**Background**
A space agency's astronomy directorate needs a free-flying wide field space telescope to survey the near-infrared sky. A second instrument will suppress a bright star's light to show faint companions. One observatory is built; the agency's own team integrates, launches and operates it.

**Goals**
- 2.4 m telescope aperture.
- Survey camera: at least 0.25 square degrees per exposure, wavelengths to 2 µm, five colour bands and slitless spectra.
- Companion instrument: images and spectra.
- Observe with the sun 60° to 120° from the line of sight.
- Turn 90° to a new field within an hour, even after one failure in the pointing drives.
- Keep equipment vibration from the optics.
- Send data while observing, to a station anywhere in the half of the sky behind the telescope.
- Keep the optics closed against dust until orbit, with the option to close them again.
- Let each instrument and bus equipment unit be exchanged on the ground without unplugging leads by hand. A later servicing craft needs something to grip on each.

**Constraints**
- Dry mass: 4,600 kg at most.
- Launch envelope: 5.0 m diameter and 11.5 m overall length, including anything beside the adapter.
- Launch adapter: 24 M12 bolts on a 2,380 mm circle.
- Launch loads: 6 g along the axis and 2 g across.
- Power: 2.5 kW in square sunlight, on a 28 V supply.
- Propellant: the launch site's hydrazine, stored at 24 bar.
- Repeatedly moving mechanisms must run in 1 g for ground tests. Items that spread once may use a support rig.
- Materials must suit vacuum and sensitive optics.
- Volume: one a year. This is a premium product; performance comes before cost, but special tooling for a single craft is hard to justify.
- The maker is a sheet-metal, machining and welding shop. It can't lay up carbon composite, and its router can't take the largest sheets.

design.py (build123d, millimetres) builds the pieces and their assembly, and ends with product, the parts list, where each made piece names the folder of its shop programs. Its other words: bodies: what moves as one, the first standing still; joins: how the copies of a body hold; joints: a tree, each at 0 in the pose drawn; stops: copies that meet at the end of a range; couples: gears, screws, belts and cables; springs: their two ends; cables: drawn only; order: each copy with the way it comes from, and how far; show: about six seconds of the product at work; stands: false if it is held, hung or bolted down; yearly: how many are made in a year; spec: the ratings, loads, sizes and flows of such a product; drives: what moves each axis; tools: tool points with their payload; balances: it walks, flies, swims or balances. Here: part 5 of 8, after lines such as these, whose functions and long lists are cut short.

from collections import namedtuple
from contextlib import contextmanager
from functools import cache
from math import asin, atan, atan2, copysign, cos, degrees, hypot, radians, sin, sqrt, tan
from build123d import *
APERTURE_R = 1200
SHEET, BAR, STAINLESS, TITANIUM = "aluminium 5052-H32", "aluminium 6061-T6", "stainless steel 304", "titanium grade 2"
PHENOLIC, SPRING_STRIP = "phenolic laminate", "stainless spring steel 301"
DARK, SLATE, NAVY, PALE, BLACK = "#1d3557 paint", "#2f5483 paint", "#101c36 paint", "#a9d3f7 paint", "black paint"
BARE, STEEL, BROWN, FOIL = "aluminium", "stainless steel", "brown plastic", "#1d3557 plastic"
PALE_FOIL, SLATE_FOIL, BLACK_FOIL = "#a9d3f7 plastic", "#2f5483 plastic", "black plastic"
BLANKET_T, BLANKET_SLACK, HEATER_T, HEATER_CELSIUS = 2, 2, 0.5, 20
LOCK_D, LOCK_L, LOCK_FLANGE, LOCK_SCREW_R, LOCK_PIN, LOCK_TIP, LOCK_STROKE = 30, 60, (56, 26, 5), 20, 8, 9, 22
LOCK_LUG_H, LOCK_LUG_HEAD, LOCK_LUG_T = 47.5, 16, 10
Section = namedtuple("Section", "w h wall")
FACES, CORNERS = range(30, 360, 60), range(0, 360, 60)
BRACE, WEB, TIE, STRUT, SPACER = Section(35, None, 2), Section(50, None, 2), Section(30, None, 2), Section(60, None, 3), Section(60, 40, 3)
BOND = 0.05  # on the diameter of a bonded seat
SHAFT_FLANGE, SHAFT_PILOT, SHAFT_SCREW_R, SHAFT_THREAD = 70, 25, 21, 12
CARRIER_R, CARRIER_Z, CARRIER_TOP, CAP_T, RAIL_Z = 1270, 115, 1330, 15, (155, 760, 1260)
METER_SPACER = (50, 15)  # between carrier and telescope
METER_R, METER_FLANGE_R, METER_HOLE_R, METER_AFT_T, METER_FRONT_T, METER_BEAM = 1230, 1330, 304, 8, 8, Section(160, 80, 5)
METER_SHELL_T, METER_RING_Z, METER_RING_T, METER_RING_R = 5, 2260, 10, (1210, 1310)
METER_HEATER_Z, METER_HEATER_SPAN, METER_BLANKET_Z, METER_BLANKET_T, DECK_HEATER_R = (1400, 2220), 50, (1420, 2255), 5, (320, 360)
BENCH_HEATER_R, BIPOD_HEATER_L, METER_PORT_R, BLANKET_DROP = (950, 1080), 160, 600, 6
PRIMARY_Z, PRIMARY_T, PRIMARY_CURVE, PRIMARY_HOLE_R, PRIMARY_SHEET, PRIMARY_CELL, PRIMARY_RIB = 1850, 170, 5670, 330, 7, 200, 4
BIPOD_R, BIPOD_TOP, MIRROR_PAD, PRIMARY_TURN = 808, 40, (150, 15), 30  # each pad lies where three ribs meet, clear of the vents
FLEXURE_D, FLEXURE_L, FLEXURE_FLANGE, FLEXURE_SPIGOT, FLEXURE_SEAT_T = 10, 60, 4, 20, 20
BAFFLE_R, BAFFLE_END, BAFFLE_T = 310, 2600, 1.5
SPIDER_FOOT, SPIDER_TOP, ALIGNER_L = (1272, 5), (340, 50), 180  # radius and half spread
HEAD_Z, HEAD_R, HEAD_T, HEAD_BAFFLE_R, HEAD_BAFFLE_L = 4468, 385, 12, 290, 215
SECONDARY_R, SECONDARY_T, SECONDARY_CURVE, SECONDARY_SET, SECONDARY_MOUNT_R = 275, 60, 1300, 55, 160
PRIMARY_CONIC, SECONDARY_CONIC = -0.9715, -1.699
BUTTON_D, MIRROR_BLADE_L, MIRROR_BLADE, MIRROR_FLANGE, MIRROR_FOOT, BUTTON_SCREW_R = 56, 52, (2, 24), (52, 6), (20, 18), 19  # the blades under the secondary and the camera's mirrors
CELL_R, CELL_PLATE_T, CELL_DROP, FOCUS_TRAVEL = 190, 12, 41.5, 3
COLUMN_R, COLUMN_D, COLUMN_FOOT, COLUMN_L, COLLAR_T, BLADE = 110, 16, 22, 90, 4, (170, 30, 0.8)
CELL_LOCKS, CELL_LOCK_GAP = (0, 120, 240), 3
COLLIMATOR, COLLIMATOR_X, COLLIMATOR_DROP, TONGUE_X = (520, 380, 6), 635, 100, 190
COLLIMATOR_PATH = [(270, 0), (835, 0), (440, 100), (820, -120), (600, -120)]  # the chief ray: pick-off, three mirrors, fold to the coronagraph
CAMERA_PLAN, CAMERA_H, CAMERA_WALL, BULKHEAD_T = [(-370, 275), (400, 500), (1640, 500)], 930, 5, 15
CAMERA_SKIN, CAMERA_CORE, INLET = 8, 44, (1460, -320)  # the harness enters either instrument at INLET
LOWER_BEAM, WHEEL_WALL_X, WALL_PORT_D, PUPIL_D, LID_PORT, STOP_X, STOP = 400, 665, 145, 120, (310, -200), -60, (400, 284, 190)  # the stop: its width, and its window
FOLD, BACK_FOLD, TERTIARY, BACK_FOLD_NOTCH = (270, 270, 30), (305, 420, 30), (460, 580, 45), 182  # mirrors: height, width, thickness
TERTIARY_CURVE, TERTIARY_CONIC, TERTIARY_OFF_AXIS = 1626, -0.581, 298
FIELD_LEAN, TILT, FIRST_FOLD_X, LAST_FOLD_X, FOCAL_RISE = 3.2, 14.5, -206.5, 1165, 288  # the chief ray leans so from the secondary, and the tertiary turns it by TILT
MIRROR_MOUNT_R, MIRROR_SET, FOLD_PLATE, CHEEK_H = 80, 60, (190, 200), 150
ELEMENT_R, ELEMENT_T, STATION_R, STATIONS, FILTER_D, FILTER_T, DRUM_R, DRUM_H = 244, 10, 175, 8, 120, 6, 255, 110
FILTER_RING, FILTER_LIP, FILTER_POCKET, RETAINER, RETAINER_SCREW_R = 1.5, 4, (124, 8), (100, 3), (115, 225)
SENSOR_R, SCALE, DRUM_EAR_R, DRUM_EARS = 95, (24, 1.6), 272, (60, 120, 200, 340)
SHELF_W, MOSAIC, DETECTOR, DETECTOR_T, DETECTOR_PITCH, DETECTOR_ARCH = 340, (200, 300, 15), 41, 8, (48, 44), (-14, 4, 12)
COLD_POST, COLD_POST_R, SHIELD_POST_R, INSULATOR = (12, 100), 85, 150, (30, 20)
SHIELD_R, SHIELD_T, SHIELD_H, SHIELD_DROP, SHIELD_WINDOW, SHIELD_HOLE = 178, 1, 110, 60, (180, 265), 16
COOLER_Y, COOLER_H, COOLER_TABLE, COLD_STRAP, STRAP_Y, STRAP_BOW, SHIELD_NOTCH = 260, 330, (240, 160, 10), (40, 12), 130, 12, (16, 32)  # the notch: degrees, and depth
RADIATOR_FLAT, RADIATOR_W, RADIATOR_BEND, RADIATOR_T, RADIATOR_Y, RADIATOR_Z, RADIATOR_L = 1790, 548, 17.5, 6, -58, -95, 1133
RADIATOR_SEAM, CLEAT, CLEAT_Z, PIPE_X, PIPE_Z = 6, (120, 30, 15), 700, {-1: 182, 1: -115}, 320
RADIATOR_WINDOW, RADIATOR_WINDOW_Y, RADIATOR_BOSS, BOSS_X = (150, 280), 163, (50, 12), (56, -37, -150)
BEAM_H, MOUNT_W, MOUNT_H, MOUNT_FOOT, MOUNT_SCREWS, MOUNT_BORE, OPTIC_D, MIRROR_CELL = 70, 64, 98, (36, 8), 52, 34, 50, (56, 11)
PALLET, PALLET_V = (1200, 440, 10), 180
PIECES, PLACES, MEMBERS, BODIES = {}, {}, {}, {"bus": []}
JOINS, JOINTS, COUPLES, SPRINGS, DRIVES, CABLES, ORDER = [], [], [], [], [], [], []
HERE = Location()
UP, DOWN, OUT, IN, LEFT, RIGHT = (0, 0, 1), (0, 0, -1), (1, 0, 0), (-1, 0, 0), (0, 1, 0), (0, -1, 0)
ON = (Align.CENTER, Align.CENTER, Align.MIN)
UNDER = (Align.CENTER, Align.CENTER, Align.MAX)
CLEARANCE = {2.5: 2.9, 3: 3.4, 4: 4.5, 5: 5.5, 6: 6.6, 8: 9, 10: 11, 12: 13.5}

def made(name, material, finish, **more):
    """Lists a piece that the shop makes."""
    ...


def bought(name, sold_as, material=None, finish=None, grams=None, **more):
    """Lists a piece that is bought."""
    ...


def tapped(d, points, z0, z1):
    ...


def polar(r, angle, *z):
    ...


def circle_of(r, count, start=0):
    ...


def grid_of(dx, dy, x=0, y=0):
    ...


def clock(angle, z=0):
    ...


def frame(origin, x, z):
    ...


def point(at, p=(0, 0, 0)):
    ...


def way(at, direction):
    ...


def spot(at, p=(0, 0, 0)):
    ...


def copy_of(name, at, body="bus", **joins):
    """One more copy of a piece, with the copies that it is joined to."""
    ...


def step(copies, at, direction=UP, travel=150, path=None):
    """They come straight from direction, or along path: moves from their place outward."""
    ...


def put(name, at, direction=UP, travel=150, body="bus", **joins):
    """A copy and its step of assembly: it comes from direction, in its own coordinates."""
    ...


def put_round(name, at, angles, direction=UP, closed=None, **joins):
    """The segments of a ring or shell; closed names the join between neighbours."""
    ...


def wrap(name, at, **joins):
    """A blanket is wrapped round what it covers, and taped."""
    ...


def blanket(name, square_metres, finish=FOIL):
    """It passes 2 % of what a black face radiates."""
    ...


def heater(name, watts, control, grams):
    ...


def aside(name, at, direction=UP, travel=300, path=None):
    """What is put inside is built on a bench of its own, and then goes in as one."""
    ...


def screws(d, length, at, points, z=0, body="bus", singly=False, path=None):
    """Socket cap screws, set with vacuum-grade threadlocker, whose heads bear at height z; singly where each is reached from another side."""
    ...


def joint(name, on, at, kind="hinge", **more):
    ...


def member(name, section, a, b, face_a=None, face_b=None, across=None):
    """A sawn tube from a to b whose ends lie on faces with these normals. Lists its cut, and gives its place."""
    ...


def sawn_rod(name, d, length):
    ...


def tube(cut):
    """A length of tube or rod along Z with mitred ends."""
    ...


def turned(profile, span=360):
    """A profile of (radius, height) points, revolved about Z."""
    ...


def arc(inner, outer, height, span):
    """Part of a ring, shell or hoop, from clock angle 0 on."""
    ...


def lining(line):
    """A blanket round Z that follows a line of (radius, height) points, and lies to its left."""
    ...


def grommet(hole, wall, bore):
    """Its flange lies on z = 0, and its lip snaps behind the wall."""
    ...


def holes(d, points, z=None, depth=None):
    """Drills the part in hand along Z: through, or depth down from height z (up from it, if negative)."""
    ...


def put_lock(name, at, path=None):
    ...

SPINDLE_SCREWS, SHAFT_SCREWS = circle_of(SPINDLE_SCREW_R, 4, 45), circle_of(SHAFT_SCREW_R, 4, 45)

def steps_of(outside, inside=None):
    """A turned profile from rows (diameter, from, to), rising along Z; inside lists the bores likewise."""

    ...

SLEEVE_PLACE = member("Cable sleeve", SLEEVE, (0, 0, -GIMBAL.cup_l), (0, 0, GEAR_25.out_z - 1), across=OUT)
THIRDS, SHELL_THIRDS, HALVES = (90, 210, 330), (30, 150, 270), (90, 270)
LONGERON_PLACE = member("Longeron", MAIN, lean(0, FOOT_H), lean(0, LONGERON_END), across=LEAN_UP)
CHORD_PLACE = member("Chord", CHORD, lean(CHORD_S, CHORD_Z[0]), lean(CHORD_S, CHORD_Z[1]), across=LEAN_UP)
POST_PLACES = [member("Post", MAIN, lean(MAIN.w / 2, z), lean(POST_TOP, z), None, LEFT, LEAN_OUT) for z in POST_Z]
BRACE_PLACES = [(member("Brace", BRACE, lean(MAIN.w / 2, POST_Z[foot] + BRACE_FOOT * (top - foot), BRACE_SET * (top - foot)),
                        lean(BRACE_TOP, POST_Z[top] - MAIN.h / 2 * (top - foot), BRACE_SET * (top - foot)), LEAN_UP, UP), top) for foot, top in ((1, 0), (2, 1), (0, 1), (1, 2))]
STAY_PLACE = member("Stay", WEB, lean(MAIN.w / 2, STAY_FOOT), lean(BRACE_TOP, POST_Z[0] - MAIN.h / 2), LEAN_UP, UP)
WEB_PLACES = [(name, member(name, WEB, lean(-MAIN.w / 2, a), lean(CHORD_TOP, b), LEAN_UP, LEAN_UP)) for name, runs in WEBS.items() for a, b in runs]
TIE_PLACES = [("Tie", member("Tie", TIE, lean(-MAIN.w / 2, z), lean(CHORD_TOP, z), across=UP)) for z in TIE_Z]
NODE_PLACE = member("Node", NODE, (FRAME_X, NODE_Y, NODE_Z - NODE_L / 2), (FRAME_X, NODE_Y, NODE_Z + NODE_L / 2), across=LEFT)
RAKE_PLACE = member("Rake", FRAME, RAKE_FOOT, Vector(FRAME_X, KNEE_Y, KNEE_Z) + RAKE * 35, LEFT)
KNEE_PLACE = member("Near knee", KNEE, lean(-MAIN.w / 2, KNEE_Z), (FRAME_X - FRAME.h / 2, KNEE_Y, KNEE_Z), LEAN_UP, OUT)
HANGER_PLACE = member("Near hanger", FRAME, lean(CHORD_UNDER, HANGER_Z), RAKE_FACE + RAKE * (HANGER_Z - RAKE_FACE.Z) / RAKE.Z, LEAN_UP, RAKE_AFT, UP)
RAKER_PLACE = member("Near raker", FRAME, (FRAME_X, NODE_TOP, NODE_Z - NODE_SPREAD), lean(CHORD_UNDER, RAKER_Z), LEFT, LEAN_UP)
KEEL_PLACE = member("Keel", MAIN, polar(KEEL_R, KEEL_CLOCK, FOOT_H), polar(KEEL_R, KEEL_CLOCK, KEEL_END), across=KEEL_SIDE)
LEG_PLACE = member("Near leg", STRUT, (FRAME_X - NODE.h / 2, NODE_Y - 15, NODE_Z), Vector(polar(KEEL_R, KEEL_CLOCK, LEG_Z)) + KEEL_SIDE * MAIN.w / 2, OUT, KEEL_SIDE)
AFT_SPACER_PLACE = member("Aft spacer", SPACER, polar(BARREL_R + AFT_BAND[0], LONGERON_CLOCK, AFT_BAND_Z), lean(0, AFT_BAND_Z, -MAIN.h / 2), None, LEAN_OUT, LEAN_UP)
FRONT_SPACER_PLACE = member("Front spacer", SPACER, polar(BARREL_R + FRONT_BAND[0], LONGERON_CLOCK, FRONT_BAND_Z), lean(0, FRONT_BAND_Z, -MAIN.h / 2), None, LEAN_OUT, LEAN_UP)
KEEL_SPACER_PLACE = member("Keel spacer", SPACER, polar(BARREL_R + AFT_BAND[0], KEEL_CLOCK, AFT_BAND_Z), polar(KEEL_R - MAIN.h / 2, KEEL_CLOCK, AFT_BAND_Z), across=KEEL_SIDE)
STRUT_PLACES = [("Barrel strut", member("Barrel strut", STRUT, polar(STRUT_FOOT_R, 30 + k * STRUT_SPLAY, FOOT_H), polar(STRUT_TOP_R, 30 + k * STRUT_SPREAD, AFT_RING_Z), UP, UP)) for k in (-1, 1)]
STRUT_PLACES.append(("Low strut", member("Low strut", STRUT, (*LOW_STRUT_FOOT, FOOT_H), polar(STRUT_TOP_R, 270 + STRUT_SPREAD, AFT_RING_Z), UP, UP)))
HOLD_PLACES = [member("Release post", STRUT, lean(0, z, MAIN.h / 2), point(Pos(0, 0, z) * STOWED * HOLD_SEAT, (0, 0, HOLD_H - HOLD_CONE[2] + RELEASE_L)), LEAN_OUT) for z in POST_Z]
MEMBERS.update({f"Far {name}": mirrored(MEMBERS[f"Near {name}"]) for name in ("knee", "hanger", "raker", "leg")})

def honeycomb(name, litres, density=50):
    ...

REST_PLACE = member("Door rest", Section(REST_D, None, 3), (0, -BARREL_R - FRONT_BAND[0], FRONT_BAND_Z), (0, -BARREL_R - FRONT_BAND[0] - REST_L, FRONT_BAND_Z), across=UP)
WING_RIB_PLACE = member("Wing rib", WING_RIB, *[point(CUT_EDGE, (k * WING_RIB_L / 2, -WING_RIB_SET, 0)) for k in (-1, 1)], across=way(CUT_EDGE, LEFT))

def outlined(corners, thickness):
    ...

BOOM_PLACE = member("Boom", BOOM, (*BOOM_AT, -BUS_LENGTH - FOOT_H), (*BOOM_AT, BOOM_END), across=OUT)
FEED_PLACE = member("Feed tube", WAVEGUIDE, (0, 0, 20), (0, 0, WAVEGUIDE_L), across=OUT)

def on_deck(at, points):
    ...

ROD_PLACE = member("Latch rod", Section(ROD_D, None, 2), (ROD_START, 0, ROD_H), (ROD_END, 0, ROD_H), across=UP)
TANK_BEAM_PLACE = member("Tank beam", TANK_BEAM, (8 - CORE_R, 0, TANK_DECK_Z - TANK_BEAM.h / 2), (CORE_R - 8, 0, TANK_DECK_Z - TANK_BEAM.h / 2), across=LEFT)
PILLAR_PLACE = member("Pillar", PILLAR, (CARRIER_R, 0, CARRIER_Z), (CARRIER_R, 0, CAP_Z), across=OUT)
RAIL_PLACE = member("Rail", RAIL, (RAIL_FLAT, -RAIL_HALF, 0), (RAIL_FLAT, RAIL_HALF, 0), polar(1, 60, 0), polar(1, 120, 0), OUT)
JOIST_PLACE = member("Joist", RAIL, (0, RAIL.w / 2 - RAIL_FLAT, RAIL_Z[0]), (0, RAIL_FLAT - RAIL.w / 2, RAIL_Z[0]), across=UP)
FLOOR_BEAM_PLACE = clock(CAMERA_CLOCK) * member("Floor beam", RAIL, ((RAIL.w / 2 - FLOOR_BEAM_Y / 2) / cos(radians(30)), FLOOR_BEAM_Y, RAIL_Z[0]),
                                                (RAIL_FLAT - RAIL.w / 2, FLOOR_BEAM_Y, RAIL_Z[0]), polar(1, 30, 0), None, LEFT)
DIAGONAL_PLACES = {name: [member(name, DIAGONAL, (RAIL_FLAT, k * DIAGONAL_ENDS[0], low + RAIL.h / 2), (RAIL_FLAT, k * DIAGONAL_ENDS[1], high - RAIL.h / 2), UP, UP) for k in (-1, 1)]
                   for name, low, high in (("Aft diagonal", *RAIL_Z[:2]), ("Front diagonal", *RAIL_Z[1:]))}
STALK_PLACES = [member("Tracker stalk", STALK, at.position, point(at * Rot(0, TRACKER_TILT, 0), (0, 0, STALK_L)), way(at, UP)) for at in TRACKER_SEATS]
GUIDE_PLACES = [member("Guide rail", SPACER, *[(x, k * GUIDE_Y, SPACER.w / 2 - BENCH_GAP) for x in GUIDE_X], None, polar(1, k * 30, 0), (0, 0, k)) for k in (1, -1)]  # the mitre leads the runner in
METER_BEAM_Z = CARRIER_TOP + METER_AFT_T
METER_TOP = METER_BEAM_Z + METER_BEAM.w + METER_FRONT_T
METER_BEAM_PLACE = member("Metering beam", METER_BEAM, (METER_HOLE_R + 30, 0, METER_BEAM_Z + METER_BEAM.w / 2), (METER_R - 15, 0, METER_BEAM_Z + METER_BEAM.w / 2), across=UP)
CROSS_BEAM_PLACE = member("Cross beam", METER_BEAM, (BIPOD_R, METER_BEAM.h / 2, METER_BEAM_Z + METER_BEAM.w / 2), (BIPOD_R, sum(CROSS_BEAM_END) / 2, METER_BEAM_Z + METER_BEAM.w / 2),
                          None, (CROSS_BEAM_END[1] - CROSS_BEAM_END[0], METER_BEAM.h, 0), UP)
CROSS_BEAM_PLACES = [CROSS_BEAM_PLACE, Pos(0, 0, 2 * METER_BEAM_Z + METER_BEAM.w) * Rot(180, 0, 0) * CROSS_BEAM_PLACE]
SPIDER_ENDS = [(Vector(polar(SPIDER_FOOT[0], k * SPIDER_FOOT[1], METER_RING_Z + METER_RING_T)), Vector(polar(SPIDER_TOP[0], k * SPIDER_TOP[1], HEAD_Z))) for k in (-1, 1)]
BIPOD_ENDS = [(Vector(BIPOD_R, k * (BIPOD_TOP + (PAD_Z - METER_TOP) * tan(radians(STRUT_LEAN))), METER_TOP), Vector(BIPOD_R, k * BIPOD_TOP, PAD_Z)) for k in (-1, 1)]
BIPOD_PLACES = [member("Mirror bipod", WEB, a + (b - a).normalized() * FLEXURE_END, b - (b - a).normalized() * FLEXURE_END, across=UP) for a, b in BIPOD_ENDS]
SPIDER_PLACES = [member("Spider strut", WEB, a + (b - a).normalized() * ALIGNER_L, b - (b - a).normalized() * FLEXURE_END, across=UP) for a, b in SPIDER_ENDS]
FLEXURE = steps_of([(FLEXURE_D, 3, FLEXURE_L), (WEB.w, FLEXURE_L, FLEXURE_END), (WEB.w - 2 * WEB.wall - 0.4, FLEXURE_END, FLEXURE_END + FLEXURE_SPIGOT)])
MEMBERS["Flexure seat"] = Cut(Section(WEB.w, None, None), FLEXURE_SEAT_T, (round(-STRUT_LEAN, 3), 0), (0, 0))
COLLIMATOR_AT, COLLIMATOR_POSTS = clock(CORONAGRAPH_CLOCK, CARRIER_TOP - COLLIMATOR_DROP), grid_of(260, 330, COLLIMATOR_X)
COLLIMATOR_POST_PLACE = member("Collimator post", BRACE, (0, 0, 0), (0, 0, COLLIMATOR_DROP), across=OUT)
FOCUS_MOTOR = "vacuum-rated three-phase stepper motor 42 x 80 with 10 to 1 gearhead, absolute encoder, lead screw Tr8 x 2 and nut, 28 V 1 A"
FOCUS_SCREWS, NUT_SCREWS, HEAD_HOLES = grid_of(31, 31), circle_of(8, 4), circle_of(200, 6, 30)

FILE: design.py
SECONDARY_AT = clock(90, HEAD_Z - CELL_DROP - SECONDARY_SET) * Rot(180, 0, 0)  # its three screws lie under holes of the deck
CELL_LOCK_PLACES = [clock(angle, HEAD_Z + HEAD_T - LOCK_LUG_H) * frame((CELL_R + CELL_LOCK_GAP + LOCK_LUG_T, 0, 0), RIGHT, IN) for angle in CELL_LOCKS]
CELL_TOP = HEAD_Z - CELL_DROP + CELL_PLATE_T
BLADE_Z = CELL_TOP + COLLAR_T
COLUMN_Z, STAGE = BLADE_Z + BLADE[2], [clock(angle) * Pos(COLUMN_R, 0, 0) for angle in CORNERS[::2]]
COLUMNS, STAGE_PILLARS = [[p for at in STAGE for p in on_deck(at, [(0, y)])] for y in (0, BLADE[0])]
PRELOAD_WIRE, PRELOAD_D, PRELOAD_COILS, PRELOAD_FREE, PRELOAD_L = 2, 27, 4, 37, round(HEAD_Z - COLUMN_Z, 1)  # three springs load the lead screw's nut with about 80 N
COLUMN, STAGE_PILLAR = [steps_of([(COLUMN_FOOT, 0, foot), (COLUMN_D - BOND, foot, COLUMN_L)]) for foot in (PRELOAD_L - FOCUS_TRAVEL, PRELOAD_L)]


@made("Metering beam", BAR, BLACK)
def make_metering_beam():
    return tube(MEMBERS["Metering beam"])


@made("Cross beam", BAR, BLACK)
def make_cross_beam():
    return tube(MEMBERS["Cross beam"])  # from a beam to the shell, right under a bipod's foot


@made("Mirror bipod", BAR, BLACK)
def make_mirror_bipod():
    return tube(MEMBERS["Mirror bipod"])


@bought("Spider strut", "carbon fibre tube 50 x 46, laid up for no thermal expansion, cut to length", "carbon fibre", BLACK, 1060)
def make_spider_strut():
    return tube(MEMBERS["Spider strut"])


@made("Flexure", TITANIUM, "titanium")
def make_flexure():
    return turned(FLEXURE)  # its pin bends, so that a strut passes force along itself and no moment


@made("Flexure seat", BAR, BLACK)
def make_flexure_seat():
    with BuildPart() as part:
        add(tube(MEMBERS["Flexure seat"]))
        holes(FLEXURE_D + 0.1, [(0, 0)])
    return part.part


@made("Collimator post", BAR, BLACK)
def make_collimator_post():
    return tube(MEMBERS["Collimator post"])


@made("Metering aft skin", BAR, BLACK)
def make_metering_aft_skin():
    with BuildPart() as part:
        add(arc(METER_HOLE_R, METER_FLANGE_R, METER_AFT_T, 180))
        holes(CLEARANCE[12], [polar(CARRIER_R, angle) for angle in (30, 90, 150)])
        holes(40, [polar(METER_R + 50, 50)])
        holes(16, [polar(METER_PORT_R, 60)])
    return part.part


@made("Metering front skin", BAR, BLACK)
def make_metering_front_skin():
    with BuildPart() as part:
        add(arc(METER_HOLE_R, METER_R - 0.1, METER_FRONT_T, 180))
        holes(200, [polar(METER_PORT_R, angle) for angle in (60, 120)])
    return part.part


@made("Metering shell", SHEET, BLACK)
def make_metering_shell():
    return arc(METER_R, METER_R + METER_SHELL_T, METER_RING_Z - METER_BEAM_Z, 120)


@made("Metering ring", BAR, BLACK)
def make_metering_ring():
    with BuildPart() as part:
        add(arc(*METER_RING_R, METER_RING_T, 120))
        holes(30, [polar(METER_R + 50, 50)])
    return part.part


@heater("Metering heater", 50, "thermistor, proportional control to 0.5 K", 350)
def make_metering_heater():
    return arc(METER_R + METER_SHELL_T, METER_R + METER_SHELL_T + HEATER_T, METER_HEATER_Z[1] - METER_HEATER_Z[0], METER_HEATER_SPAN)


@heater("Bench heater", 40, "thermistor, proportional control to 0.5 K", 60)
def make_bench_heater():
    return arc(*BENCH_HEATER_R, HEATER_T, METER_HEATER_SPAN)


@heater("Bipod heater", 3, "thermistor, proportional control to 0.1 K", 12)
def make_bipod_heater():
    return arc(WEB.w / 2, WEB.w / 2 + HEATER_T, BIPOD_HEATER_L, 360)


@heater("Deck heater", 60, "thermistor, proportional control to 0.5 K", 50)
def make_deck_heater():
    return arc(*DECK_HEATER_R, HEATER_T, 360)


@blanket("Metering blanket", 6.5)
def make_metering_blanket():
    inner = METER_R + METER_SHELL_T + HEATER_T
    return arc(inner, inner + METER_BLANKET_T, METER_BLANKET_Z[1] - METER_BLANKET_Z[0], 360)


# Four more blankets shut in all that is warm, but for the mirrors' faces. Those that the light passes are black outside
METER_SKIN_R, TENT = METER_R + METER_SHELL_T + HEATER_T + METER_BLANKET_T, (COLLIMATOR[0] + 10, COLLIMATOR[1] + 50)


@blanket("Bench blanket", 7.2)
def make_bench_blanket():
    """Under the aft skin, and up over its flange to the shell's blanket. A tent in it covers the collimator."""
    floor, sole, rim = CARRIER_TOP - BLANKET_DROP, -COLLIMATOR[2], METER_FLANGE_R + BLANKET_SLACK
    height = COLLIMATOR[2] + COLLIMATOR_DROP - BLANKET_DROP
    with BuildPart() as part:
        add(lining([*[(METER_SKIN_R, METER_BLANKET_Z[0] + lap) for lap in (60, 10)], (METER_FLANGE_R - 10, METER_BLANKET_Z[0] - 2), (rim, METER_BEAM_Z), (rim, floor), (METER_HOLE_R, floor)]))
        holes(METER_SPACER[0] + 4, circle_of(CARRIER_R, 6), floor, BLANKET_T)
        holes(50, [polar(METER_R + 50, 260)], floor, BLANKET_T)
        holes(30, [polar(METER_R + 50, 80)])
        with Locations(COLLIMATOR_AT * Pos(COLLIMATOR_X, 0, sole - BLANKET_T)):
            Box(TENT[0] + 2 * BLANKET_T, TENT[1] + 2 * BLANKET_T, height + BLANKET_T, align=ON)
        with Locations(COLLIMATOR_AT * Pos(COLLIMATOR_X, 0, sole)):
            Box(*TENT, height + 1, align=ON, mode=Mode.SUBTRACT)
        with Locations(COLLIMATOR_AT * Pos(COLLIMATOR_X / 2, 0, sole)):
            Box(COLLIMATOR_X, MOUNT_W + 12, height + 1, align=ON, mode=Mode.SUBTRACT)  # the tongue and the beam pass here
        holes(OPTIC_D, on_deck(COLLIMATOR_AT, COLLIMATOR_PATH[-1:]))
    return part.part


def over_primary(r):
    return PRIMARY_Z + PRIMARY_T + sag(r, PRIMARY_CURVE, PRIMARY_CONIC) + 3


@blanket("Rim blanket", 2.5, BLACK_FOIL)
def make_rim_blanket():
    """Round the ring, down inside the shell, and over the gap at the primary's edge."""
    inner, outer = METER_RING_R[0] - BLANKET_SLACK, METER_RING_R[1] + BLANKET_SLACK
    top, lip = METER_RING_Z + METER_RING_T, round(over_primary(APERTURE_R))
    with BuildPart() as part:
        add(lining([(APERTURE_R - 4, lip), (inner, lip), (inner, top), (outer, top), (outer, METER_RING_Z), (METER_SKIN_R, METER_RING_Z)]))
        holes(66, [p for angle in THIRDS for p in on_deck(clock(angle), [tuple(foot)[:2] for foot, _ in SPIDER_ENDS])], top, -BLANKET_T)
        holes(30, [polar(METER_R + 50, 80)])
    return part.part


@blanket("Baffle blanket", 3.7, BLACK_FOIL)
def make_baffle_blanket():
    """Through the bench's bore, up inside the baffle, down outside it, and over the gap at the primary's bore."""
    edge, throat = PRIMARY_HOLE_R + 15, METER_HOLE_R - BLANKET_SLACK
    lip, bore = round(over_primary(edge)), BAFFLE_R - BAFFLE_T
    with BuildPart() as part:
        add(lining([(throat, CARRIER_TOP), (throat, METER_TOP), (bore, METER_TOP + 10), (bore, BAFFLE_END), (BAFFLE_R, BAFFLE_END), (BAFFLE_R, lip), (edge, lip)]))
    return part.part


@blanket("Head blanket", 1.6, BLACK_FOIL)
def make_head_blanket():
    """A hat over deck and focus drive, which goes on round the baffle and up inside it behind the mirror."""
    top, low, bore, rim = HEAD_Z + HEAD_T + 90, HEAD_Z - HEAD_BAFFLE_L, HEAD_BAFFLE_R - BAFFLE_T, HEAD_R + BLANKET_SLACK
    with BuildPart() as part:
        add(lining([(0, top), (HEAD_BAFFLE_R, top), (rim, top - 50), (rim, HEAD_Z), (HEAD_BAFFLE_R, HEAD_Z), (HEAD_BAFFLE_R, low), (bore, low), (bore, HEAD_Z - CELL_DROP - SECONDARY_SET)]))
        holes(WEB.w + 12, [p for angle in THIRDS for p in on_deck(clock(angle), [tuple(end)[:2] for _, end in SPIDER_ENDS])], HEAD_Z, BLANKET_T)
        with Locations(HEAD_ENTRY):
            Cylinder(12, 20, mode=Mode.SUBTRACT)
    return part.part


HEAD_ENTRY = clock(45, HEAD_Z + HEAD_T + 22) * frame((HEAD_R, 0, 0), UP, OUT)  # the head's two leads


def sag(r, curve, conic):
    return r * r / curve / (1 + sqrt(1 - (1 + conic) * (r / curve) ** 2))


def dished(inner, outer, low, centre, curve, conic=0):
    """A round blank from height low up to a conic, whose vertex is at centre and has the radius curve (convex if negative)."""
    face = [(r, centre + sag(r, curve, conic)) for r in [outer + (inner - outer) * k / 32 for k in range(33)]]
    with BuildPart() as part:
        with BuildSketch(Plane.XZ):
            with BuildLine():
                Polyline(face[-1], (inner, low), (outer, low), face[0])
                if conic:
                    Spline(*face)
                else:
                    ThreePointArc(*face[::16])
            make_face()
        revolve(axis=Axis.Z)
    return part.part


def mounts(r):
    """Where a mirror's three blades stand: x is radial."""
    return [clock(angle) * Pos(r, 0, 0) for angle in CORNERS[::2]]


BUTTON_SCREWS = [(-BUTTON_SCREW_R, 0), (BUTTON_SCREW_R, 0)]

def button_holes(r):
    return [p for at in mounts(r) for p in on_deck(at, BUTTON_SCREWS)]


def buttons(r, back, face):
    """The Invar buttons that a mirror's maker lets into its back; their faces lie at z = face."""
    with Locations(*[Pos(0, 0, face) * at for at in mounts(r)]):
        Cylinder(BUTTON_D / 2, back - face, align=ON)
    holes(5, button_holes(r), face, -10)


@made("Mirror blade", BAR, BLACK)
def make_mirror_blade():
    """Three carry a mirror, each stiff round it and soft toward its middle. The camera's cooling bends one by 0.13: 85 MPa, and 0.1 MPa on the button's bond.
    The tertiary at 6 g gives 45 MPa, and 0.9 on the bond."""
    (t, width), (flange, sole), (foot, height) = MIRROR_BLADE, MIRROR_FLANGE, MIRROR_FOOT
    half = [(flange / 2, 0), (flange / 2, sole), (t / 2, sole), (t / 2, MIRROR_BLADE_L - height), (foot / 2, MIRROR_BLADE_L - height), (foot / 2, MIRROR_BLADE_L)]
    with BuildPart() as part:
        with BuildSketch(Plane.XZ) as section:
            Polygon(*half, *[(-x, z) for x, z in half[::-1]], align=None)
            fillet(section.vertices().filter_by(lambda v: abs(v.X) < t), 3.5)
        extrude(amount=width / 2, both=True)
        holes(CLEARANCE[5], BUTTON_SCREWS, 0, -sole)
        holes(6, [(0, 0)], MIRROR_BLADE_L, height - 2)
    return part.part


def put_mirror(name, at, r, seat, thickness, travel=40, body="bus"):
    """The blades are screwed to the mirror's buttons, and then from behind to the plate whose face lies at z = seat. Their feet are lapped to set the mirror in line."""
    behind = at * Pos(0, 0, seat + MIRROR_BLADE_L) * Rot(180, 0, 0)
    with aside(f"{name} {len(PLACES.get(name, [])) + 1} on its blades", at, UP, travel):
        put(name, at, body=body)
        step([copy_of("Mirror blade", behind * place, body) for place in mounts(r)], behind, UP, 30)
        screws(5, 14, behind, button_holes(r), MIRROR_FLANGE[1], body)
    screws(6, 25, behind, circle_of(r, 3), MIRROR_BLADE_L + thickness, body)


@bought("Primary mirror", f"silvered low-expansion glass asphere 2.4 m, radius {PRIMARY_CURVE}, conic {PRIMARY_CONIC}, hexagonal core, three Invar pads", "glass", "chrome", 192000)
def make_primary_mirror():
    cells = [(PRIMARY_CELL * (i + j / 2), PRIMARY_CELL * j * cos(radians(30))) for i in range(-7, 8) for j in range(-7, 8)]
    cells = [p for p in cells if PRIMARY_HOLE_R + 10 < hypot(*p) < APERTURE_R - 30]
    with BuildPart() as rooms:
        with BuildSketch(), Locations(*cells):
            RegularPolygon((PRIMARY_CELL - PRIMARY_RIB) / 2, 6, major_radius=False, rotation=30)
        extrude(amount=2 * PRIMARY_T)
        add(dished(PRIMARY_HOLE_R + PRIMARY_SHEET, APERTURE_R - PRIMARY_SHEET, PRIMARY_SHEET, PRIMARY_T - PRIMARY_SHEET, PRIMARY_CURVE), mode=Mode.INTERSECT)
    with BuildPart() as part:
        add(dished(PRIMARY_HOLE_R, APERTURE_R, 0, PRIMARY_T, PRIMARY_CURVE, PRIMARY_CONIC))
        add(rooms.part, mode=Mode.SUBTRACT)
        holes(16, cells, 0, -2 * PRIMARY_SHEET)  # vents
        with PolarLocations(BIPOD_R, 3, -PRIMARY_TURN):
            Cylinder(MIRROR_PAD[0] / 2, MIRROR_PAD[1], align=UNDER)
        holes(12, circle_of(BIPOD_R, 3, -PRIMARY_TURN), -MIRROR_PAD[1], -8)  # the bonding jig's pins locate in these
    return part.part


@made("Primary baffle", SHEET, BLACK)
def make_primary_baffle():
    return arc(BAFFLE_R - BAFFLE_T, BAFFLE_R, BAFFLE_END - METER_TOP, 360)


@made("Secondary baffle", SHEET, BLACK)
def make_secondary_baffle():
    return arc(HEAD_BAFFLE_R - BAFFLE_T, HEAD_BAFFLE_R, HEAD_BAFFLE_L, 360)


@bought("Aligner", "geared stepper micro-actuator with flexure foot and its own driver on a shared line, 28 V", "titanium", "gold", 1500)
def make_aligner():
    with BuildPart() as part:
        add(turned([(0, -ALIGNER_L - 20), (24, -ALIGNER_L - 20), (24, 20 - ALIGNER_L), (8, 30 - ALIGNER_L), (8, 45 - ALIGNER_L), (32, 55 - ALIGNER_L), (32, 0), (WEB.w / 2 - WEB.wall - 0.1, 0), (WEB.w / 2 - WEB.wall - 0.1, 30), (0, 30)]))
        split(bisect_by=Plane((0, 0, -ALIGNER_L), z_dir=way(SPIDER_PLACES[0].inverse(), UP)))
    return part.part


@made("Secondary deck", BAR, BLACK)
def make_secondary_deck():
    with BuildPart() as part:
        Cylinder(HEAD_R, HEAD_T, align=ON)
        holes(22.5, [(0, 0)])
        holes(CLEARANCE[3], FOCUS_SCREWS)
        holes(COLUMN_D + 0.5, COLUMNS)  # they pass without touching
        holes(COLUMN_D, STAGE_PILLARS)
        holes(110, HEAD_HOLES)
        with Locations(*[Pos(0, 0, -HEAD_Z) * at * Pos(0, LOCK_LUG_H, LOCK_LUG_T / 2) for at in CELL_LOCK_PLACES]):
            Box(LOCK_FLANGE[0] + 0.2, 4 * HEAD_T, LOCK_LUG_T + 0.2, mode=Mode.SUBTRACT)  # the locks' lugs are welded in these
    return part.part


@made("Secondary cell", BAR, BLACK)
def make_secondary_cell():
    with BuildPart() as part:
        Cylinder(CELL_R, CELL_PLATE_T, align=ON)
        holes(10.5, [(0, 0)])
        holes(3, NUT_SCREWS)
        holes(CLEARANCE[6], COLUMNS)
        holes(CLEARANCE[6], on_deck(SECONDARY_AT, circle_of(SECONDARY_MOUNT_R, 3)))
        with Locations(*[clock(angle) * frame((CELL_R, 0, CELL_PLATE_T / 2), UP, OUT) for angle in CELL_LOCKS]):
            Cylinder(LOCK_PIN / 2 + 0.05, 2 * LOCK_STROKE, mode=Mode.SUBTRACT)  # three pins carry the stage through launch, 390 N each at 6 g, and spare blades and screw
        holes(70, circle_of(85, 3, 60))
    return part.part


def stage_post(profile):
    with BuildPart() as part:
        add(turned(profile))
        holes(6, [(0, 0)], 0, -20)
        holes(6, [(0, 0)], COLUMN_L, 20)
    return part.part


@made("Stage column", BAR, BLACK)
def make_stage_column():
    return stage_post(COLUMN)


@made("Stage pillar", BAR, BLACK)
def make_stage_pillar():
    return stage_post(STAGE_PILLAR)


@made("Stage collar", BAR, BARE)
def make_stage_collar():
    return arc(COLUMN_D / 2, BLADE[1] / 2, COLLAR_T, 360)


@made("Stage blade", SPRING_STRIP, STEEL, flexible=True)
def make_stage_blade():
    length, width, thickness = BLADE
    with BuildPart() as part:
        with BuildSketch(), Locations((0, length / 2)):
            SlotCenterToCenter(length, width, rotation=90)
        extrude(amount=thickness)
        holes(CLEARANCE[6], [(0, 0), (0, length)])
    return part.part


@made("Preload spring", STAINLESS, STEEL)
def make_preload_spring():
    return arc(PRELOAD_D / 2 - PRELOAD_WIRE, PRELOAD_D / 2, PRELOAD_L, 360)


@bought("Secondary mirror", f"silvered low-expansion glass asphere 550 mm, convex, radius {SECONDARY_CURVE}, conic {SECONDARY_CONIC}, three Invar buttons", "glass", "chrome", 16000,
        threads=tapped(5, button_holes(SECONDARY_MOUNT_R), MIRROR_BLADE_L - SECONDARY_SET, MIRROR_BLADE_L - SECONDARY_SET + 10))
def make_secondary_mirror():
    with BuildPart() as part:
        add(dished(0, SECONDARY_R, 0, SECONDARY_T, -SECONDARY_CURVE, SECONDARY_CONIC))
        buttons(SECONDARY_MOUNT_R, 0, MIRROR_BLADE_L - SECONDARY_SET)
    return part.part


def stepper_case(side, length, pitch, shaft, deep):
    with BuildPart() as part:
        Box(side, side, length, align=UNDER)
        chamfer(part.edges().filter_by(Axis.Z), 4)
        Cylinder(11, 2, align=ON)
        holes(shaft + 0.2, [(0, 0)], 2, 8)
        holes(3, grid_of(pitch, pitch), 0, deep)
    return part.part


@bought("Focus motor", FOCUS_MOTOR, "laminated steel", BLACK, 560, threads=tapped(3, FOCUS_SCREWS, 0, -4.5))
def make_focus_motor():
    return stepper_case(42.3, 80, 31, 8, 4.5)


@bought("Focus screw", FOCUS_MOTOR, STAINLESS, "rolled steel", 35, threads=[{"male": True, "d": 8, "pitch": 2, "from": [0, 0, 3], "to": [0, 0, 100]}])
def make_focus_screw():
    return turned(steps_of([(8, -5.8, 100)]))


@bought("Focus nut", FOCUS_MOTOR, "brass", "brass", 14, threads=[{"male": False, "d": 8, "pitch": 2, "from": [0, 0, -10], "to": [0, 0, 5]}])
def make_focus_nut():
    with BuildPart() as part:
        add(turned(steps_of([(10.2, -10, 0), (22, 0, 3.5), (10.2, 3.5, 5)], [(8.1, -10, 5)])))
        holes(3.5, NUT_SCREWS)
    return part.part


@made("Collimator bench", BAR, BLACK)
def make_collimator_bench():
    with BuildPart() as part:
        with BuildSketch():
            with Locations((COLLIMATOR_X, 0)):
                RectangleRounded(*COLLIMATOR[:2], 30)
            with Locations((TONGUE_X, 0)):
                Rectangle(COLLIMATOR_X - TONGUE_X, MOUNT_W + 4, align=(Align.MIN, Align.CENTER))
        extrude(amount=COLLIMATOR[2])
        holes(OPTIC_D, COLLIMATOR_PATH[-1:])
        holes(4, [p for _, at in COLLIMATOR_OPTICS for p in on_deck(at, MOUNT_HOLES)])
    return part.part


def build_secondary(seats):
    """The cell hangs on six blades in two planes, which guide it without play or friction. One step of the motor moves it 0.7 um."""
    top, cell = Pos(0, 0, HEAD_Z + HEAD_T) * Rot(180, 0, 0), Pos(0, 0, HEAD_Z - CELL_DROP) * Rot(180, 0, 0)
    under = lambda points: [(x, -y) for x, y in points]

    def blades(z, direction):
        copies = [copy_of("Stage blade", Pos(0, 0, z) * at) for at in STAGE]
        step(copies, HERE, direction, 40)
        SPRINGS.extend({"copy": copy, "from": ["focus", spot(at, (0, 0, z))], "to": ["bus", spot(at, (0, BLADE[0], z))]} for copy, at in zip(copies, STAGE))

    with aside("Secondary", HERE, UP, 500):
        head = put("Secondary deck", Pos(0, 0, HEAD_Z))
        step([copy_of("Lock lug", at, weld=head) for at in CELL_LOCK_PLACES], HERE, DOWN)
        for k, at in enumerate(CELL_LOCK_PLACES, 1):
            put_lock(f"cell lock {k}", at)
        put("Deck heater", Pos(0, 0, HEAD_Z + HEAD_T), glue=head)
        step([copy_of("Stage pillar", Pos(x, y, COLUMN_Z), glue=head) for x, y in STAGE_PILLARS], HERE, DOWN)
        motor = [copy_of("Focus motor", top), copy_of("Focus screw", top, "focus rotor")]
        step(motor, HERE)
        screws(3, 16, top, FOCUS_SCREWS, HEAD_T)
        for x, y in COLUMNS:
            spring = put("Preload spring", Pos(x, y, COLUMN_Z), DOWN, 50)
            SPRINGS.append({"copy": spring, "from": ["focus", spot(HERE, (x, y, COLUMN_Z))], "to": ["bus", spot(HERE, (x, y, HEAD_Z))]})
            column = put("Stage column", Pos(x, y, COLUMN_Z), DOWN, body="focus")
            collar = put("Stage collar", Pos(x, y, HEAD_Z + HEAD_T + FOCUS_TRAVEL), UP, 80, "focus", glue=column)
        blades(COLUMN_Z + COLUMN_L, UP)
        for points, body in ((STAGE_PILLARS, "bus"), (COLUMNS, "focus")):
            screws(6, 16, HERE, points, COLUMN_Z + COLUMN_L + BLADE[2], body)
        blades(BLADE_Z, DOWN)
        screws(6, 16, Rot(180, 0, 0), under(STAGE_PILLARS), -BLADE_Z)
        with aside("Cell", HERE, DOWN):
            plate = put("Secondary cell", Pos(0, 0, HEAD_Z - CELL_DROP), body="focus")
            step([copy_of("Stage collar", Pos(x, y, CELL_TOP), "focus", glue=plate) for x, y in COLUMNS], HERE)
        screws(6, 25, cell, under(COLUMNS), 0, "focus")
        nut = put("Focus nut", cell, body="focus")
        screws(3, 10, cell, NUT_SCREWS, 3.5, "focus")
        put_mirror("Secondary mirror", SECONDARY_AT, SECONDARY_MOUNT_R, -SECONDARY_SET, CELL_PLATE_T, 100, "focus")
        put("Secondary baffle", Pos(0, 0, HEAD_Z - HEAD_BAFFLE_L), DOWN, 400, glue=head)
    JOINS.extend([seat, head, "glue"] for seat in seats)
    wrap("Head blanket", HERE, glue=head)
    joint("focus", "bus", top, "slide", range=[-FOCUS_TRAVEL, FOCUS_TRAVEL])
    joint("focus rotor", "bus", top)
    COUPLES.append({"follows": "focus rotor", "drive": "focus", "ratio": -180, "between": [motor[1], nut], "unit": True})
    DRIVES.append({"joint": "focus", "by": motor, "rated": 350, "peak": 395, "speed": 1})  # the screw is 30 % efficient, and locks itself
    return [{"joint": "focus", "at": FOCUS_TRAVEL, "between": [collar, head]}, {"joint": "focus", "at": -FOCUS_TRAVEL, "between": [column, head]}]


def put_flexure(at, end, other, strut):
    """A strut's end fitting. Gives the seat, whose mitred face lies level at end."""
    along = (other - end).normalized()
    normal = Vector(0, 0, copysign(1, along.Z))
    place = at * frame(end, normal - along * normal.dot(along), along)
    return put("Flexure seat", place, DOWN, 40, glue=put("Flexure", place, DOWN, 40, glue=strut))


def build_telescope():
    """The spider's feet spread with the warm ring, and so take back what the shell lifts: the mirrors' spacing changes by 2 um a kelvin.
    The heaters hold 0.5 K, in which the image moves 0.05 of its 0.19 depth of focus. They give 618 W, against the 450 that blankets, mirrors, gaps, struts and spacers let out at 20 C."""
    with aside("Telescope", HERE, UP, 400):
        aft = put_round("Metering aft skin", clock(0, CARRIER_TOP), (30, 210), closed="weld")
        shells = [put("Metering shell", clock(angle, METER_BEAM_Z), weld=aft[angle > 200]) for angle in (30, 150, 270)]
        JOINS.extend([shells[k], shells[k - 1], "weld"] for k in range(3))
        beams = [put("Metering beam", clock(angle) * METER_BEAM_PLACE, way(METER_BEAM_PLACE.inverse(), UP), weld=aft[not 30 < angle < 210]) for angle in CORNERS]
        crosses = {(angle + 20 * k) % 360: put("Cross beam", clock(angle) * at, way(at.inverse(), UP), weld=[beams[angle // 60], shells[(angle + 47 * k - 30) % 360 // 120]])
                   for angle in CORNERS[::2] for k, at in zip((1, -1), CROSS_BEAM_PLACES)}
        posts = [put("Collimator post", COLLIMATOR_AT * Pos(x, y, 0) * COLLIMATOR_POST_PLACE, DOWN, weld=aft[y > 0]) for x, y in COLLIMATOR_POSTS]
        front = [put("Metering front skin", clock(angle, METER_TOP - METER_FRONT_T), glue=[*under, shell]) for angle, under, shell in ((30, beams[1:4], shells[0]), (210, beams[4:] + beams[:1], shells[2]))]
        JOINS.extend([cross, skins[not 30 < angle < 210], "glue"] for angle, cross in crosses.items() for skins in (aft, front))
        JOINS.append([*front, "glue"])
        rings = [put("Metering ring", clock(angle, METER_RING_Z), weld=shell) for angle, shell in zip((30, 150, 270), shells)]
        step([copy_of("Bench heater", clock(angle + 5, CARRIER_TOP - HEATER_T), glue=aft[angle >= 210]) for angle in FACES], HERE, DOWN, 20)
        heaters = [put("Metering heater", clock(angle + 5, METER_HEATER_Z[0]), polar(1, METER_HEATER_SPAN / 2, 0), 20, glue=shells[k // 2]) for k, angle in enumerate(FACES)]
        band = wrap("Metering blanket", Pos(0, 0, METER_BLANKET_Z[0]), glue=heaters)
        seats = []
        for angle in CORNERS[::2]:
            for (a, b), at in zip(BIPOD_ENDS, BIPOD_PLACES):
                with aside(f"Bipod leg {len(seats) + 1}", HERE):
                    leg = put("Mirror bipod", clock(angle) * at)
                    put("Bipod heater", clock(angle) * at * Pos(0, 0, 40), DOWN, BIPOD_HEATER_L + 50, glue=leg)
                    JOINS.append([put_flexure(clock(angle), a, b, leg), front[angle != 120], "glue"])
                    seats.append(put_flexure(clock(angle), b, a, leg))
        put("Primary mirror", clock(PRIMARY_TURN, PRIMARY_Z), UP, 500, glue=seats)
        wrap("Baffle blanket", HERE, glue=put("Primary baffle", Pos(0, 0, METER_TOP), UP, 800, glue=front))
        seats = []
        for angle, ring in zip(THIRDS, rings):
            for (a, b), at in zip(SPIDER_ENDS, SPIDER_PLACES):
                with aside(f"Spider leg {len(seats) + 1}", HERE):
                    strut = put("Spider strut", clock(angle) * at, glue=put("Aligner", clock(angle) * at, glue=ring))
                    seats.append(put_flexure(clock(angle), b, a, strut))
        wrap("Rim blanket", HERE, glue=rings)
        stops = build_secondary(seats)
        with aside("Collimator", HERE, DOWN):
            put("Collimator bench", COLLIMATOR_AT * Pos(0, 0, -COLLIMATOR[2]), glue=posts)
            for optic, place in COLLIMATOR_OPTICS:
                put_optic(optic, COLLIMATOR_AT * place, 14, 180 * (place is COLLIMATOR_OPTICS[-1][1]))
    screws(12, 40, HERE, circle_of(CARRIER_R, 6), METER_BEAM_Z, singly=True)
    wrap("Bench blanket", HERE, glue=band)
    return stops


# ---------------------------------------------------------------- wide field camera
CAMERA_FLOOR = CAMERA_CORE + 2 * CAMERA_SKIN
CAMERA_NOSE, CAMERA_END, CAMERA_HALF = CAMERA_PLAN[0][0], *CAMERA_PLAN[2]
BEND_R = 6
NOSE_WALL, END_WALL = CAMERA_NOSE + BULKHEAD_T, CAMERA_END - BULKHEAD_T


# The light's way: primary, secondary, fold, back fold, tertiary, filter at the pupil, fold, detectors. The three conics share one axis, and the field lies 0.7 degrees off it:
# an anastigmat of f/7.7, whose star is 4 to 8 um rms in radius over all 18 detectors. The focus drive moves the image 130 either way
BACK_FOLD_X, TERTIARY_X = WHEEL_WALL_X - MIRROR_SET - BACK_FOLD[2], NOSE_WALL + MIRROR_SET + TERTIARY[2]
AXIS_SLOPE, FOLD_SET = FIELD_LEAN + TILT, FIRST_FOLD_X - NOSE_WALL
FOLD_TILT, FOLD_WALL_X = 45 - AXIS_SLOPE / 2, LAST_FOLD_X + FOLD_SET


def upper_beam(x):
    """The chief ray's height on its way from the first fold to the back fold."""
    return LOWER_BEAM + (2 * BACK_FOLD_X - TERTIARY_X - x) * tan(radians(TILT))


def mirror_place(x, z, turn, tilt=0):
    """The middle of a mirror's face: z is its normal, and x runs up it."""
    return Pos(x, 0, z) * clock(turn) * Rot(0, -tilt, 0) * frame((0, 0, 0), UP, OUT)


TERTIARY_AT, BACK_FOLD_AT = mirror_place(TERTIARY_X, LOWER_BEAM, 0), mirror_place(BACK_FOLD_X, upper_beam(BACK_FOLD_X), 180)
FOLDS = [mirror_place(FIRST_FOLD_X, upper_beam(FIRST_FOLD_X), 0, FOLD_TILT), mirror_place(LAST_FOLD_X, LOWER_BEAM, 180, FOLD_TILT)]
MIRROR_SCREWS = circle_of(MIRROR_MOUNT_R, 3)
FOCAL_PLANE = Pos(LAST_FOLD_X - FOCAL_RISE * tan(radians(AXIS_SLOPE)), 0, LOWER_BEAM + FOCAL_RISE)
MOSAIC_BACK = DETECTOR_T + MOSAIC[2]
SHELF_Z, SHIELD_TOP = LOWER_BEAM + FOCAL_RISE + MOSAIC_BACK + COLD_POST[1], SHIELD_H - SHIELD_DROP
COLD_POSTS, SHIELD_POSTS = circle_of(COLD_POST_R, 3), circle_of(SHIELD_POST_R, 3, 60)
COLD_POST_L = sawn_rod("Cold post", COLD_POST[0], 10 + COLD_POST[1] + BULKHEAD_T)
SHIELD_POST_L = sawn_rod("Shield post", COLD_POST[0], MOSAIC_BACK + COLD_POST[1] + BULKHEAD_T - SHIELD_TOP + 2)
ELEMENT_AXIS = frame((WHEEL_WALL_X + BULKHEAD_T, STATION_R, LOWER_BEAM), LEFT, OUT)
SENSOR_PLACES, SENSOR_SCREWS = [clock(angle) * Pos(SENSOR_R, 0, 0) for angle in (-28, 28)], [(0, -17), (0, 17)]
WARM_Z = CAMERA_FLOOR + sawn_rod("Insulator", *INSULATOR)  # what is warm stands on insulators, and its heat leaves by a pipe
CAMERA_BOX, CAMERA_UNIT = Pos(820, -320, WARM_Z + PALLET[2]), Pos(1190, -320, WARM_Z + PALLET[2])
CAMERA_COOLER = FOCAL_PLANE * Pos(0, COOLER_Y, MOSAIC_BACK - COOLER_H)  # its cold tip stands beside the mosaic, level with its back
COOLER_TABLE_Z = CAMERA_COOLER.position.Z - INSULATOR[1] - COOLER_TABLE[2]
COOLER_STAND_PLACE = member("Cooler stand", METER_BEAM, *[(CAMERA_COOLER.position.X, COOLER_Y, z) for z in (CAMERA_FLOOR, COOLER_TABLE_Z)], across=OUT)
STRAP_SCREWS = [(-COLD_STRAP[0] / 4, 0), (COLD_STRAP[0] / 4, 0)]
FILTERS, RETAINER_SCREWS = circle_of(STATION_R, STATIONS), [p for r in RETAINER_SCREW_R for p in circle_of(r, STATIONS, 180 / STATIONS)]
CAMERA_PALLET = (750, 280, 1058, -320)  # size and place
STANDOFF_PLACE = member("Radiator standoff", Section(50, None, 5), (CAMERA_END, 0, 0), (RADIATOR_FLAT - RADIATOR_T, 0, 0), across=UP)
STANDOFFS, PIPE_HOLE = [(y, z) for y in (-250, 130) for z in (300, 850)], 30
WALL_SCREWS = {CAMERA_NOSE: (-90, 90), WHEEL_WALL_X: (-400, 0, 400), END_WALL: (-400, 0, 400)}
CAMERA_LID_SCREWS = [(x + BULKHEAD_T / 2, y) for x, places in WALL_SCREWS.items() for y in places]
DRUM_SCREWS = [polar(DRUM_EAR_R, angle) for angle in DRUM_EARS]
BOSS_PROFILE = steps_of([(RADIATOR_BOSS[0], 0, RADIATOR_BOSS[1]), (16, RADIATOR_BOSS[1], 2 * RADIATOR_BOSS[1])])


def facet(k):
    """The middle of the radiator's flat k (-1, 0, 1) at its aft edge: x across, y forward, z outward."""
    middle = frame((RADIATOR_FLAT, RADIATOR_Y, RADIATOR_Z), LEFT, OUT)
    return middle * Pos(k * RADIATOR_W / 2, 0, 0) * Rot(0, k * RADIATOR_BEND, 0) * Pos(k * RADIATOR_W / 2, 0, 0)


BOSSES = [facet(k) * Pos(x, 40, 0) for k, x in zip((-1, 0, 1), BOSS_X)]
PIPE_LINES = [facet(k) * Pos(x, 0, -RADIATOR_T - 6.5) for k, x in PIPE_X.items()]
PIPE_PORTS = [(at.position.Y, PIPE_Z) for at in PIPE_LINES]
SEAMS = [facet(0) * Pos(k * RADIATOR_W / 2, 0, 0) * Rot(0, k * RADIATOR_BEND / 2, 0) * frame((0, 0, 0), OUT, LEFT) for k in PIPE_X]


def plan_sheet(plan, thickness, bores=(), grow=0):
    """A flat piece with an instrument's outline."""
    with BuildPart() as part:
        with BuildSketch() as outline:
            Polygon(*[(x, -y - grow) for x, y in plan], *[(x, y + grow) for x, y in plan[::-1]], align=None)
            fillet(outline.vertices().group_by(Axis.X)[1], BEND_R)
        extrude(amount=thickness)
        for d, points in bores:
            holes(d, points)
    return part.part


def bent_strip(line, thickness, radius, height):
    """Sheet that follows a line of points, lying to its left, with radius on the line."""
    with BuildPart() as part:
        with BuildSketch():
            with BuildLine():
                FilletPolyline(*line, radius=radius)
                offset(amount=thickness, side=Side.LEFT)
            make_face()
        extrude(amount=height, dir=UP)
    return part.part


def bulkhead(half, low, high, thickness=BULKHEAD_T, bores=()):
    """A wall across an instrument: x is the instrument's Y, y its Z."""
    with BuildPart() as part:
        with Locations((0, low)):
            Box(2 * half, high - low, thickness, align=(Align.CENTER, Align.MIN, Align.MIN))
        for d, points in bores:
            holes(d, points)
    return part.part


def camera_wall(x, half, bores=()):
    """A wall from floor to lid, tapped for the lid's screws."""
    with BuildPart() as part:
        add(bulkhead(half, CAMERA_FLOOR, CAMERA_H, bores=bores))
        with Locations(*[frame((y, CAMERA_H, BULKHEAD_T / 2), OUT, LEFT) for y in WALL_SCREWS[x]]):
            Cylinder(2.5, 14, align=UNDER, mode=Mode.SUBTRACT)
    return part.part


def across_at(x):
    return frame((x, 0, 0), LEFT, OUT)


@made("Camera bench skin", BAR, BLACK)
def make_camera_bench_skin():
    return plan_sheet(CAMERA_PLAN, CAMERA_SKIN, [(50, [INLET])])


@honeycomb("Camera bench core", 73)
def make_camera_bench_core():
    return plan_sheet(CAMERA_PLAN, CAMERA_CORE, [(50, [INLET])])


@made("Camera side", SHEET, DARK)
def make_camera_side():
    return bent_strip(CAMERA_PLAN, CAMERA_WALL, BEND_R, CAMERA_H)


@made("Camera lid", SHEET, DARK)
def make_camera_lid():
    return plan_sheet(CAMERA_PLAN, CAMERA_WALL, [(LID_PORT[0], [(LID_PORT[1], 0)]), (CLEARANCE[5], CAMERA_LID_SCREWS)], CAMERA_WALL)


@blanket("Camera blanket", 6)
def make_camera_blanket():
    """Over the lid, the sides and the nose, clear of the tertiary's screws."""
    (nose, half), *rest = CAMERA_PLAN
    nose -= 5
    with BuildPart() as part:
        add(plan_sheet([(nose - 2 * BLANKET_T, half), *rest], CAMERA_H + CAMERA_WALL + BLANKET_T, [(LID_PORT[0], [(LID_PORT[1], 0)]), (12, CAMERA_LID_SCREWS)], CAMERA_WALL + 2 * BLANKET_T))
        add(plan_sheet([(nose - BLANKET_T, half), *rest], CAMERA_H + CAMERA_WALL, grow=CAMERA_WALL + BLANKET_T), mode=Mode.SUBTRACT)
    return part.part


def mirror_holes(mirror):
    """Where a mirror's screws pass the wall behind it."""
    return CLEARANCE[6], [tuple(point(mirror, (*p, 0)))[1:] for p in MIRROR_SCREWS]


@made("Nose wall", BAR, BLACK)
def make_nose_wall():
    return camera_wall(CAMERA_NOSE, CAMERA_PLAN[0][1], [mirror_holes(TERTIARY_AT)])


@made("Wheel wall", BAR, BLACK)
def make_wheel_wall():
    centre = Pos(STATION_R, LOWER_BEAM, 0)
    with BuildPart() as part:
        add(camera_wall(WHEEL_WALL_X, CAMERA_HALF, [mirror_holes(BACK_FOLD_AT)]))
        holes(WALL_PORT_D, [(0, LOWER_BEAM)])
        holes(5, on_deck(centre, SPINDLE_SCREWS + DRUM_SCREWS))
        holes(4, [p for at in SENSOR_PLACES for p in on_deck(centre * at, SENSOR_SCREWS)])
        holes(30, on_deck(centre, [(0, -110)]))
        with Locations((-CAMERA_HALF, CAMERA_FLOOR)):
            Box(80, 80, BULKHEAD_T, align=Align.MIN, mode=Mode.SUBTRACT)  # the harness passes here
    return part.part


@made("End wall", BAR, DARK)
def make_end_wall():
    return camera_wall(END_WALL, CAMERA_HALF, [(PIPE_HOLE, PIPE_PORTS)])


@made("Fold wall", BAR, BLACK)
def make_fold_wall():
    return bulkhead(SHELF_W / 2, CAMERA_FLOOR, SHELF_Z)


@bought("Pipe grommet", "silicone grommet for a 30 hole in a 15 wall, bore 24", "silicone", "black rubber", 7)
def make_pipe_grommet():
    return grommet(PIPE_HOLE, BULKHEAD_T, 24)


@made("Aperture plate", BAR, BLACK)
def make_aperture_plate():
    low = upper_beam(STOP_X) - STOP[2] / 2
    with BuildPart() as part:
        add(bulkhead(STOP[0] / 2, low, CAMERA_H))
        with BuildSketch(), Locations((0, low)):
            RectangleRounded(STOP[1], 2 * STOP[2], 15)  # open below, where the beam comes back
        extrude(amount=BULKHEAD_T, mode=Mode.SUBTRACT)
    return part.part


FOLD_BACK = FOLD[2] + MIRROR_SET + BULKHEAD_T  # from a fold's face to the back of its plate

@made("Fold cheek", BAR, BLACK)
def make_fold_cheek():
    """Its slope crosses the origin, and carries the plate; its upright edge stands on the wall."""
    wall, run = FOLD_BACK * cos(radians(FOLD_TILT)) - FOLD_SET, CHEEK_H / 2 * tan(radians(FOLD_TILT))
    return outlined([(wall, -CHEEK_H / 2), (run, -CHEEK_H / 2), (-run, CHEEK_H / 2), (wall, CHEEK_H / 2)], BULKHEAD_T)


@made("Fold plate", BAR, BLACK)
def make_fold_plate():
    with BuildPart() as part:
        with BuildSketch():
            RectangleRounded(*FOLD_PLATE, 6)
        extrude(amount=BULKHEAD_T)
        holes(CLEARANCE[6], MIRROR_SCREWS)
    return part.part


def mirror_blank(size, spare=0):
    """Its face lies on z = 0."""
    with BuildPart() as part:
        with BuildSketch(Plane.XY.offset(-size[2])):
            RectangleRounded(*size[:2], 30)
        extrude(amount=size[2] + spare)
        buttons(MIRROR_MOUNT_R, -size[2], MIRROR_BLADE_L - MIRROR_SET - size[2])
    return part.part


def button_threads(size):
    face = MIRROR_BLADE_L - MIRROR_SET - size[2]
    return tapped(5, button_holes(MIRROR_MOUNT_R), face, face + 10)


@bought("Fold mirror", "silvered low-expansion glass flat 270 x 270, three Invar buttons", "glass", "chrome", 5300, threads=button_threads(FOLD))
def make_fold_mirror():
    return mirror_blank(FOLD)


@bought("Back fold mirror", "silvered low-expansion glass flat 305 x 420, notched, three Invar buttons", "glass", "chrome", 8800, threads=button_threads(BACK_FOLD))
def make_back_fold_mirror():
    with BuildPart() as part:
        add(mirror_blank(BACK_FOLD))
        holes(BACK_FOLD_NOTCH, [(LOWER_BEAM - upper_beam(BACK_FOLD_X), 0)])  # the beam from the tertiary passes here
    return part.part


@bought("Tertiary mirror", f"silvered low-expansion glass asphere 460 x 580, radius {TERTIARY_CURVE}, conic {TERTIARY_CONIC}, {TERTIARY_OFF_AXIS} off axis, cored, three Invar buttons", "glass", "chrome", 15500,
        threads=button_threads(TERTIARY))
def make_tertiary_mirror():
    """A part of its parent ellipsoid, whose axis is the telescope's."""
    vertex = Rot(0, AXIS_SLOPE, 0) * Pos(-TERTIARY_OFF_AXIS, 0, -sag(TERTIARY_OFF_AXIS, TERTIARY_CURVE, TERTIARY_CONIC))
    with BuildPart() as part:
        add(mirror_blank(TERTIARY, 2 * TERTIARY[2]))
        add(vertex * clock(180) * dished(0, TERTIARY_OFF_AXIS + TERTIARY[0], -4 * TERTIARY[2], 0, TERTIARY_CURVE, TERTIARY_CONIC), mode=Mode.INTERSECT)
    return part.part


@made("Element wheel", BAR, BLACK)
def make_element_wheel():
    with BuildPart() as part:
        Cylinder(ELEMENT_R, ELEMENT_T, align=ON)
        holes(FILTER_POCKET[0], FILTERS, ELEMENT_T, FILTER_POCKET[1])
        holes(FILTER_D - 10, FILTERS)
        holes(4, RETAINER_SCREWS)
        holes(SHAFT_PILOT, [(0, 0)])
        holes(CLEARANCE[5], SHAFT_SCREWS)
    return part.part


@bought("Filter", "coated fused silica element 120 x 6: six filters, a grism and a dark", "glass", "#7a4fd0 glass", 150)
def make_filter():
    return arc(0, FILTER_D / 2, FILTER_T, 360)
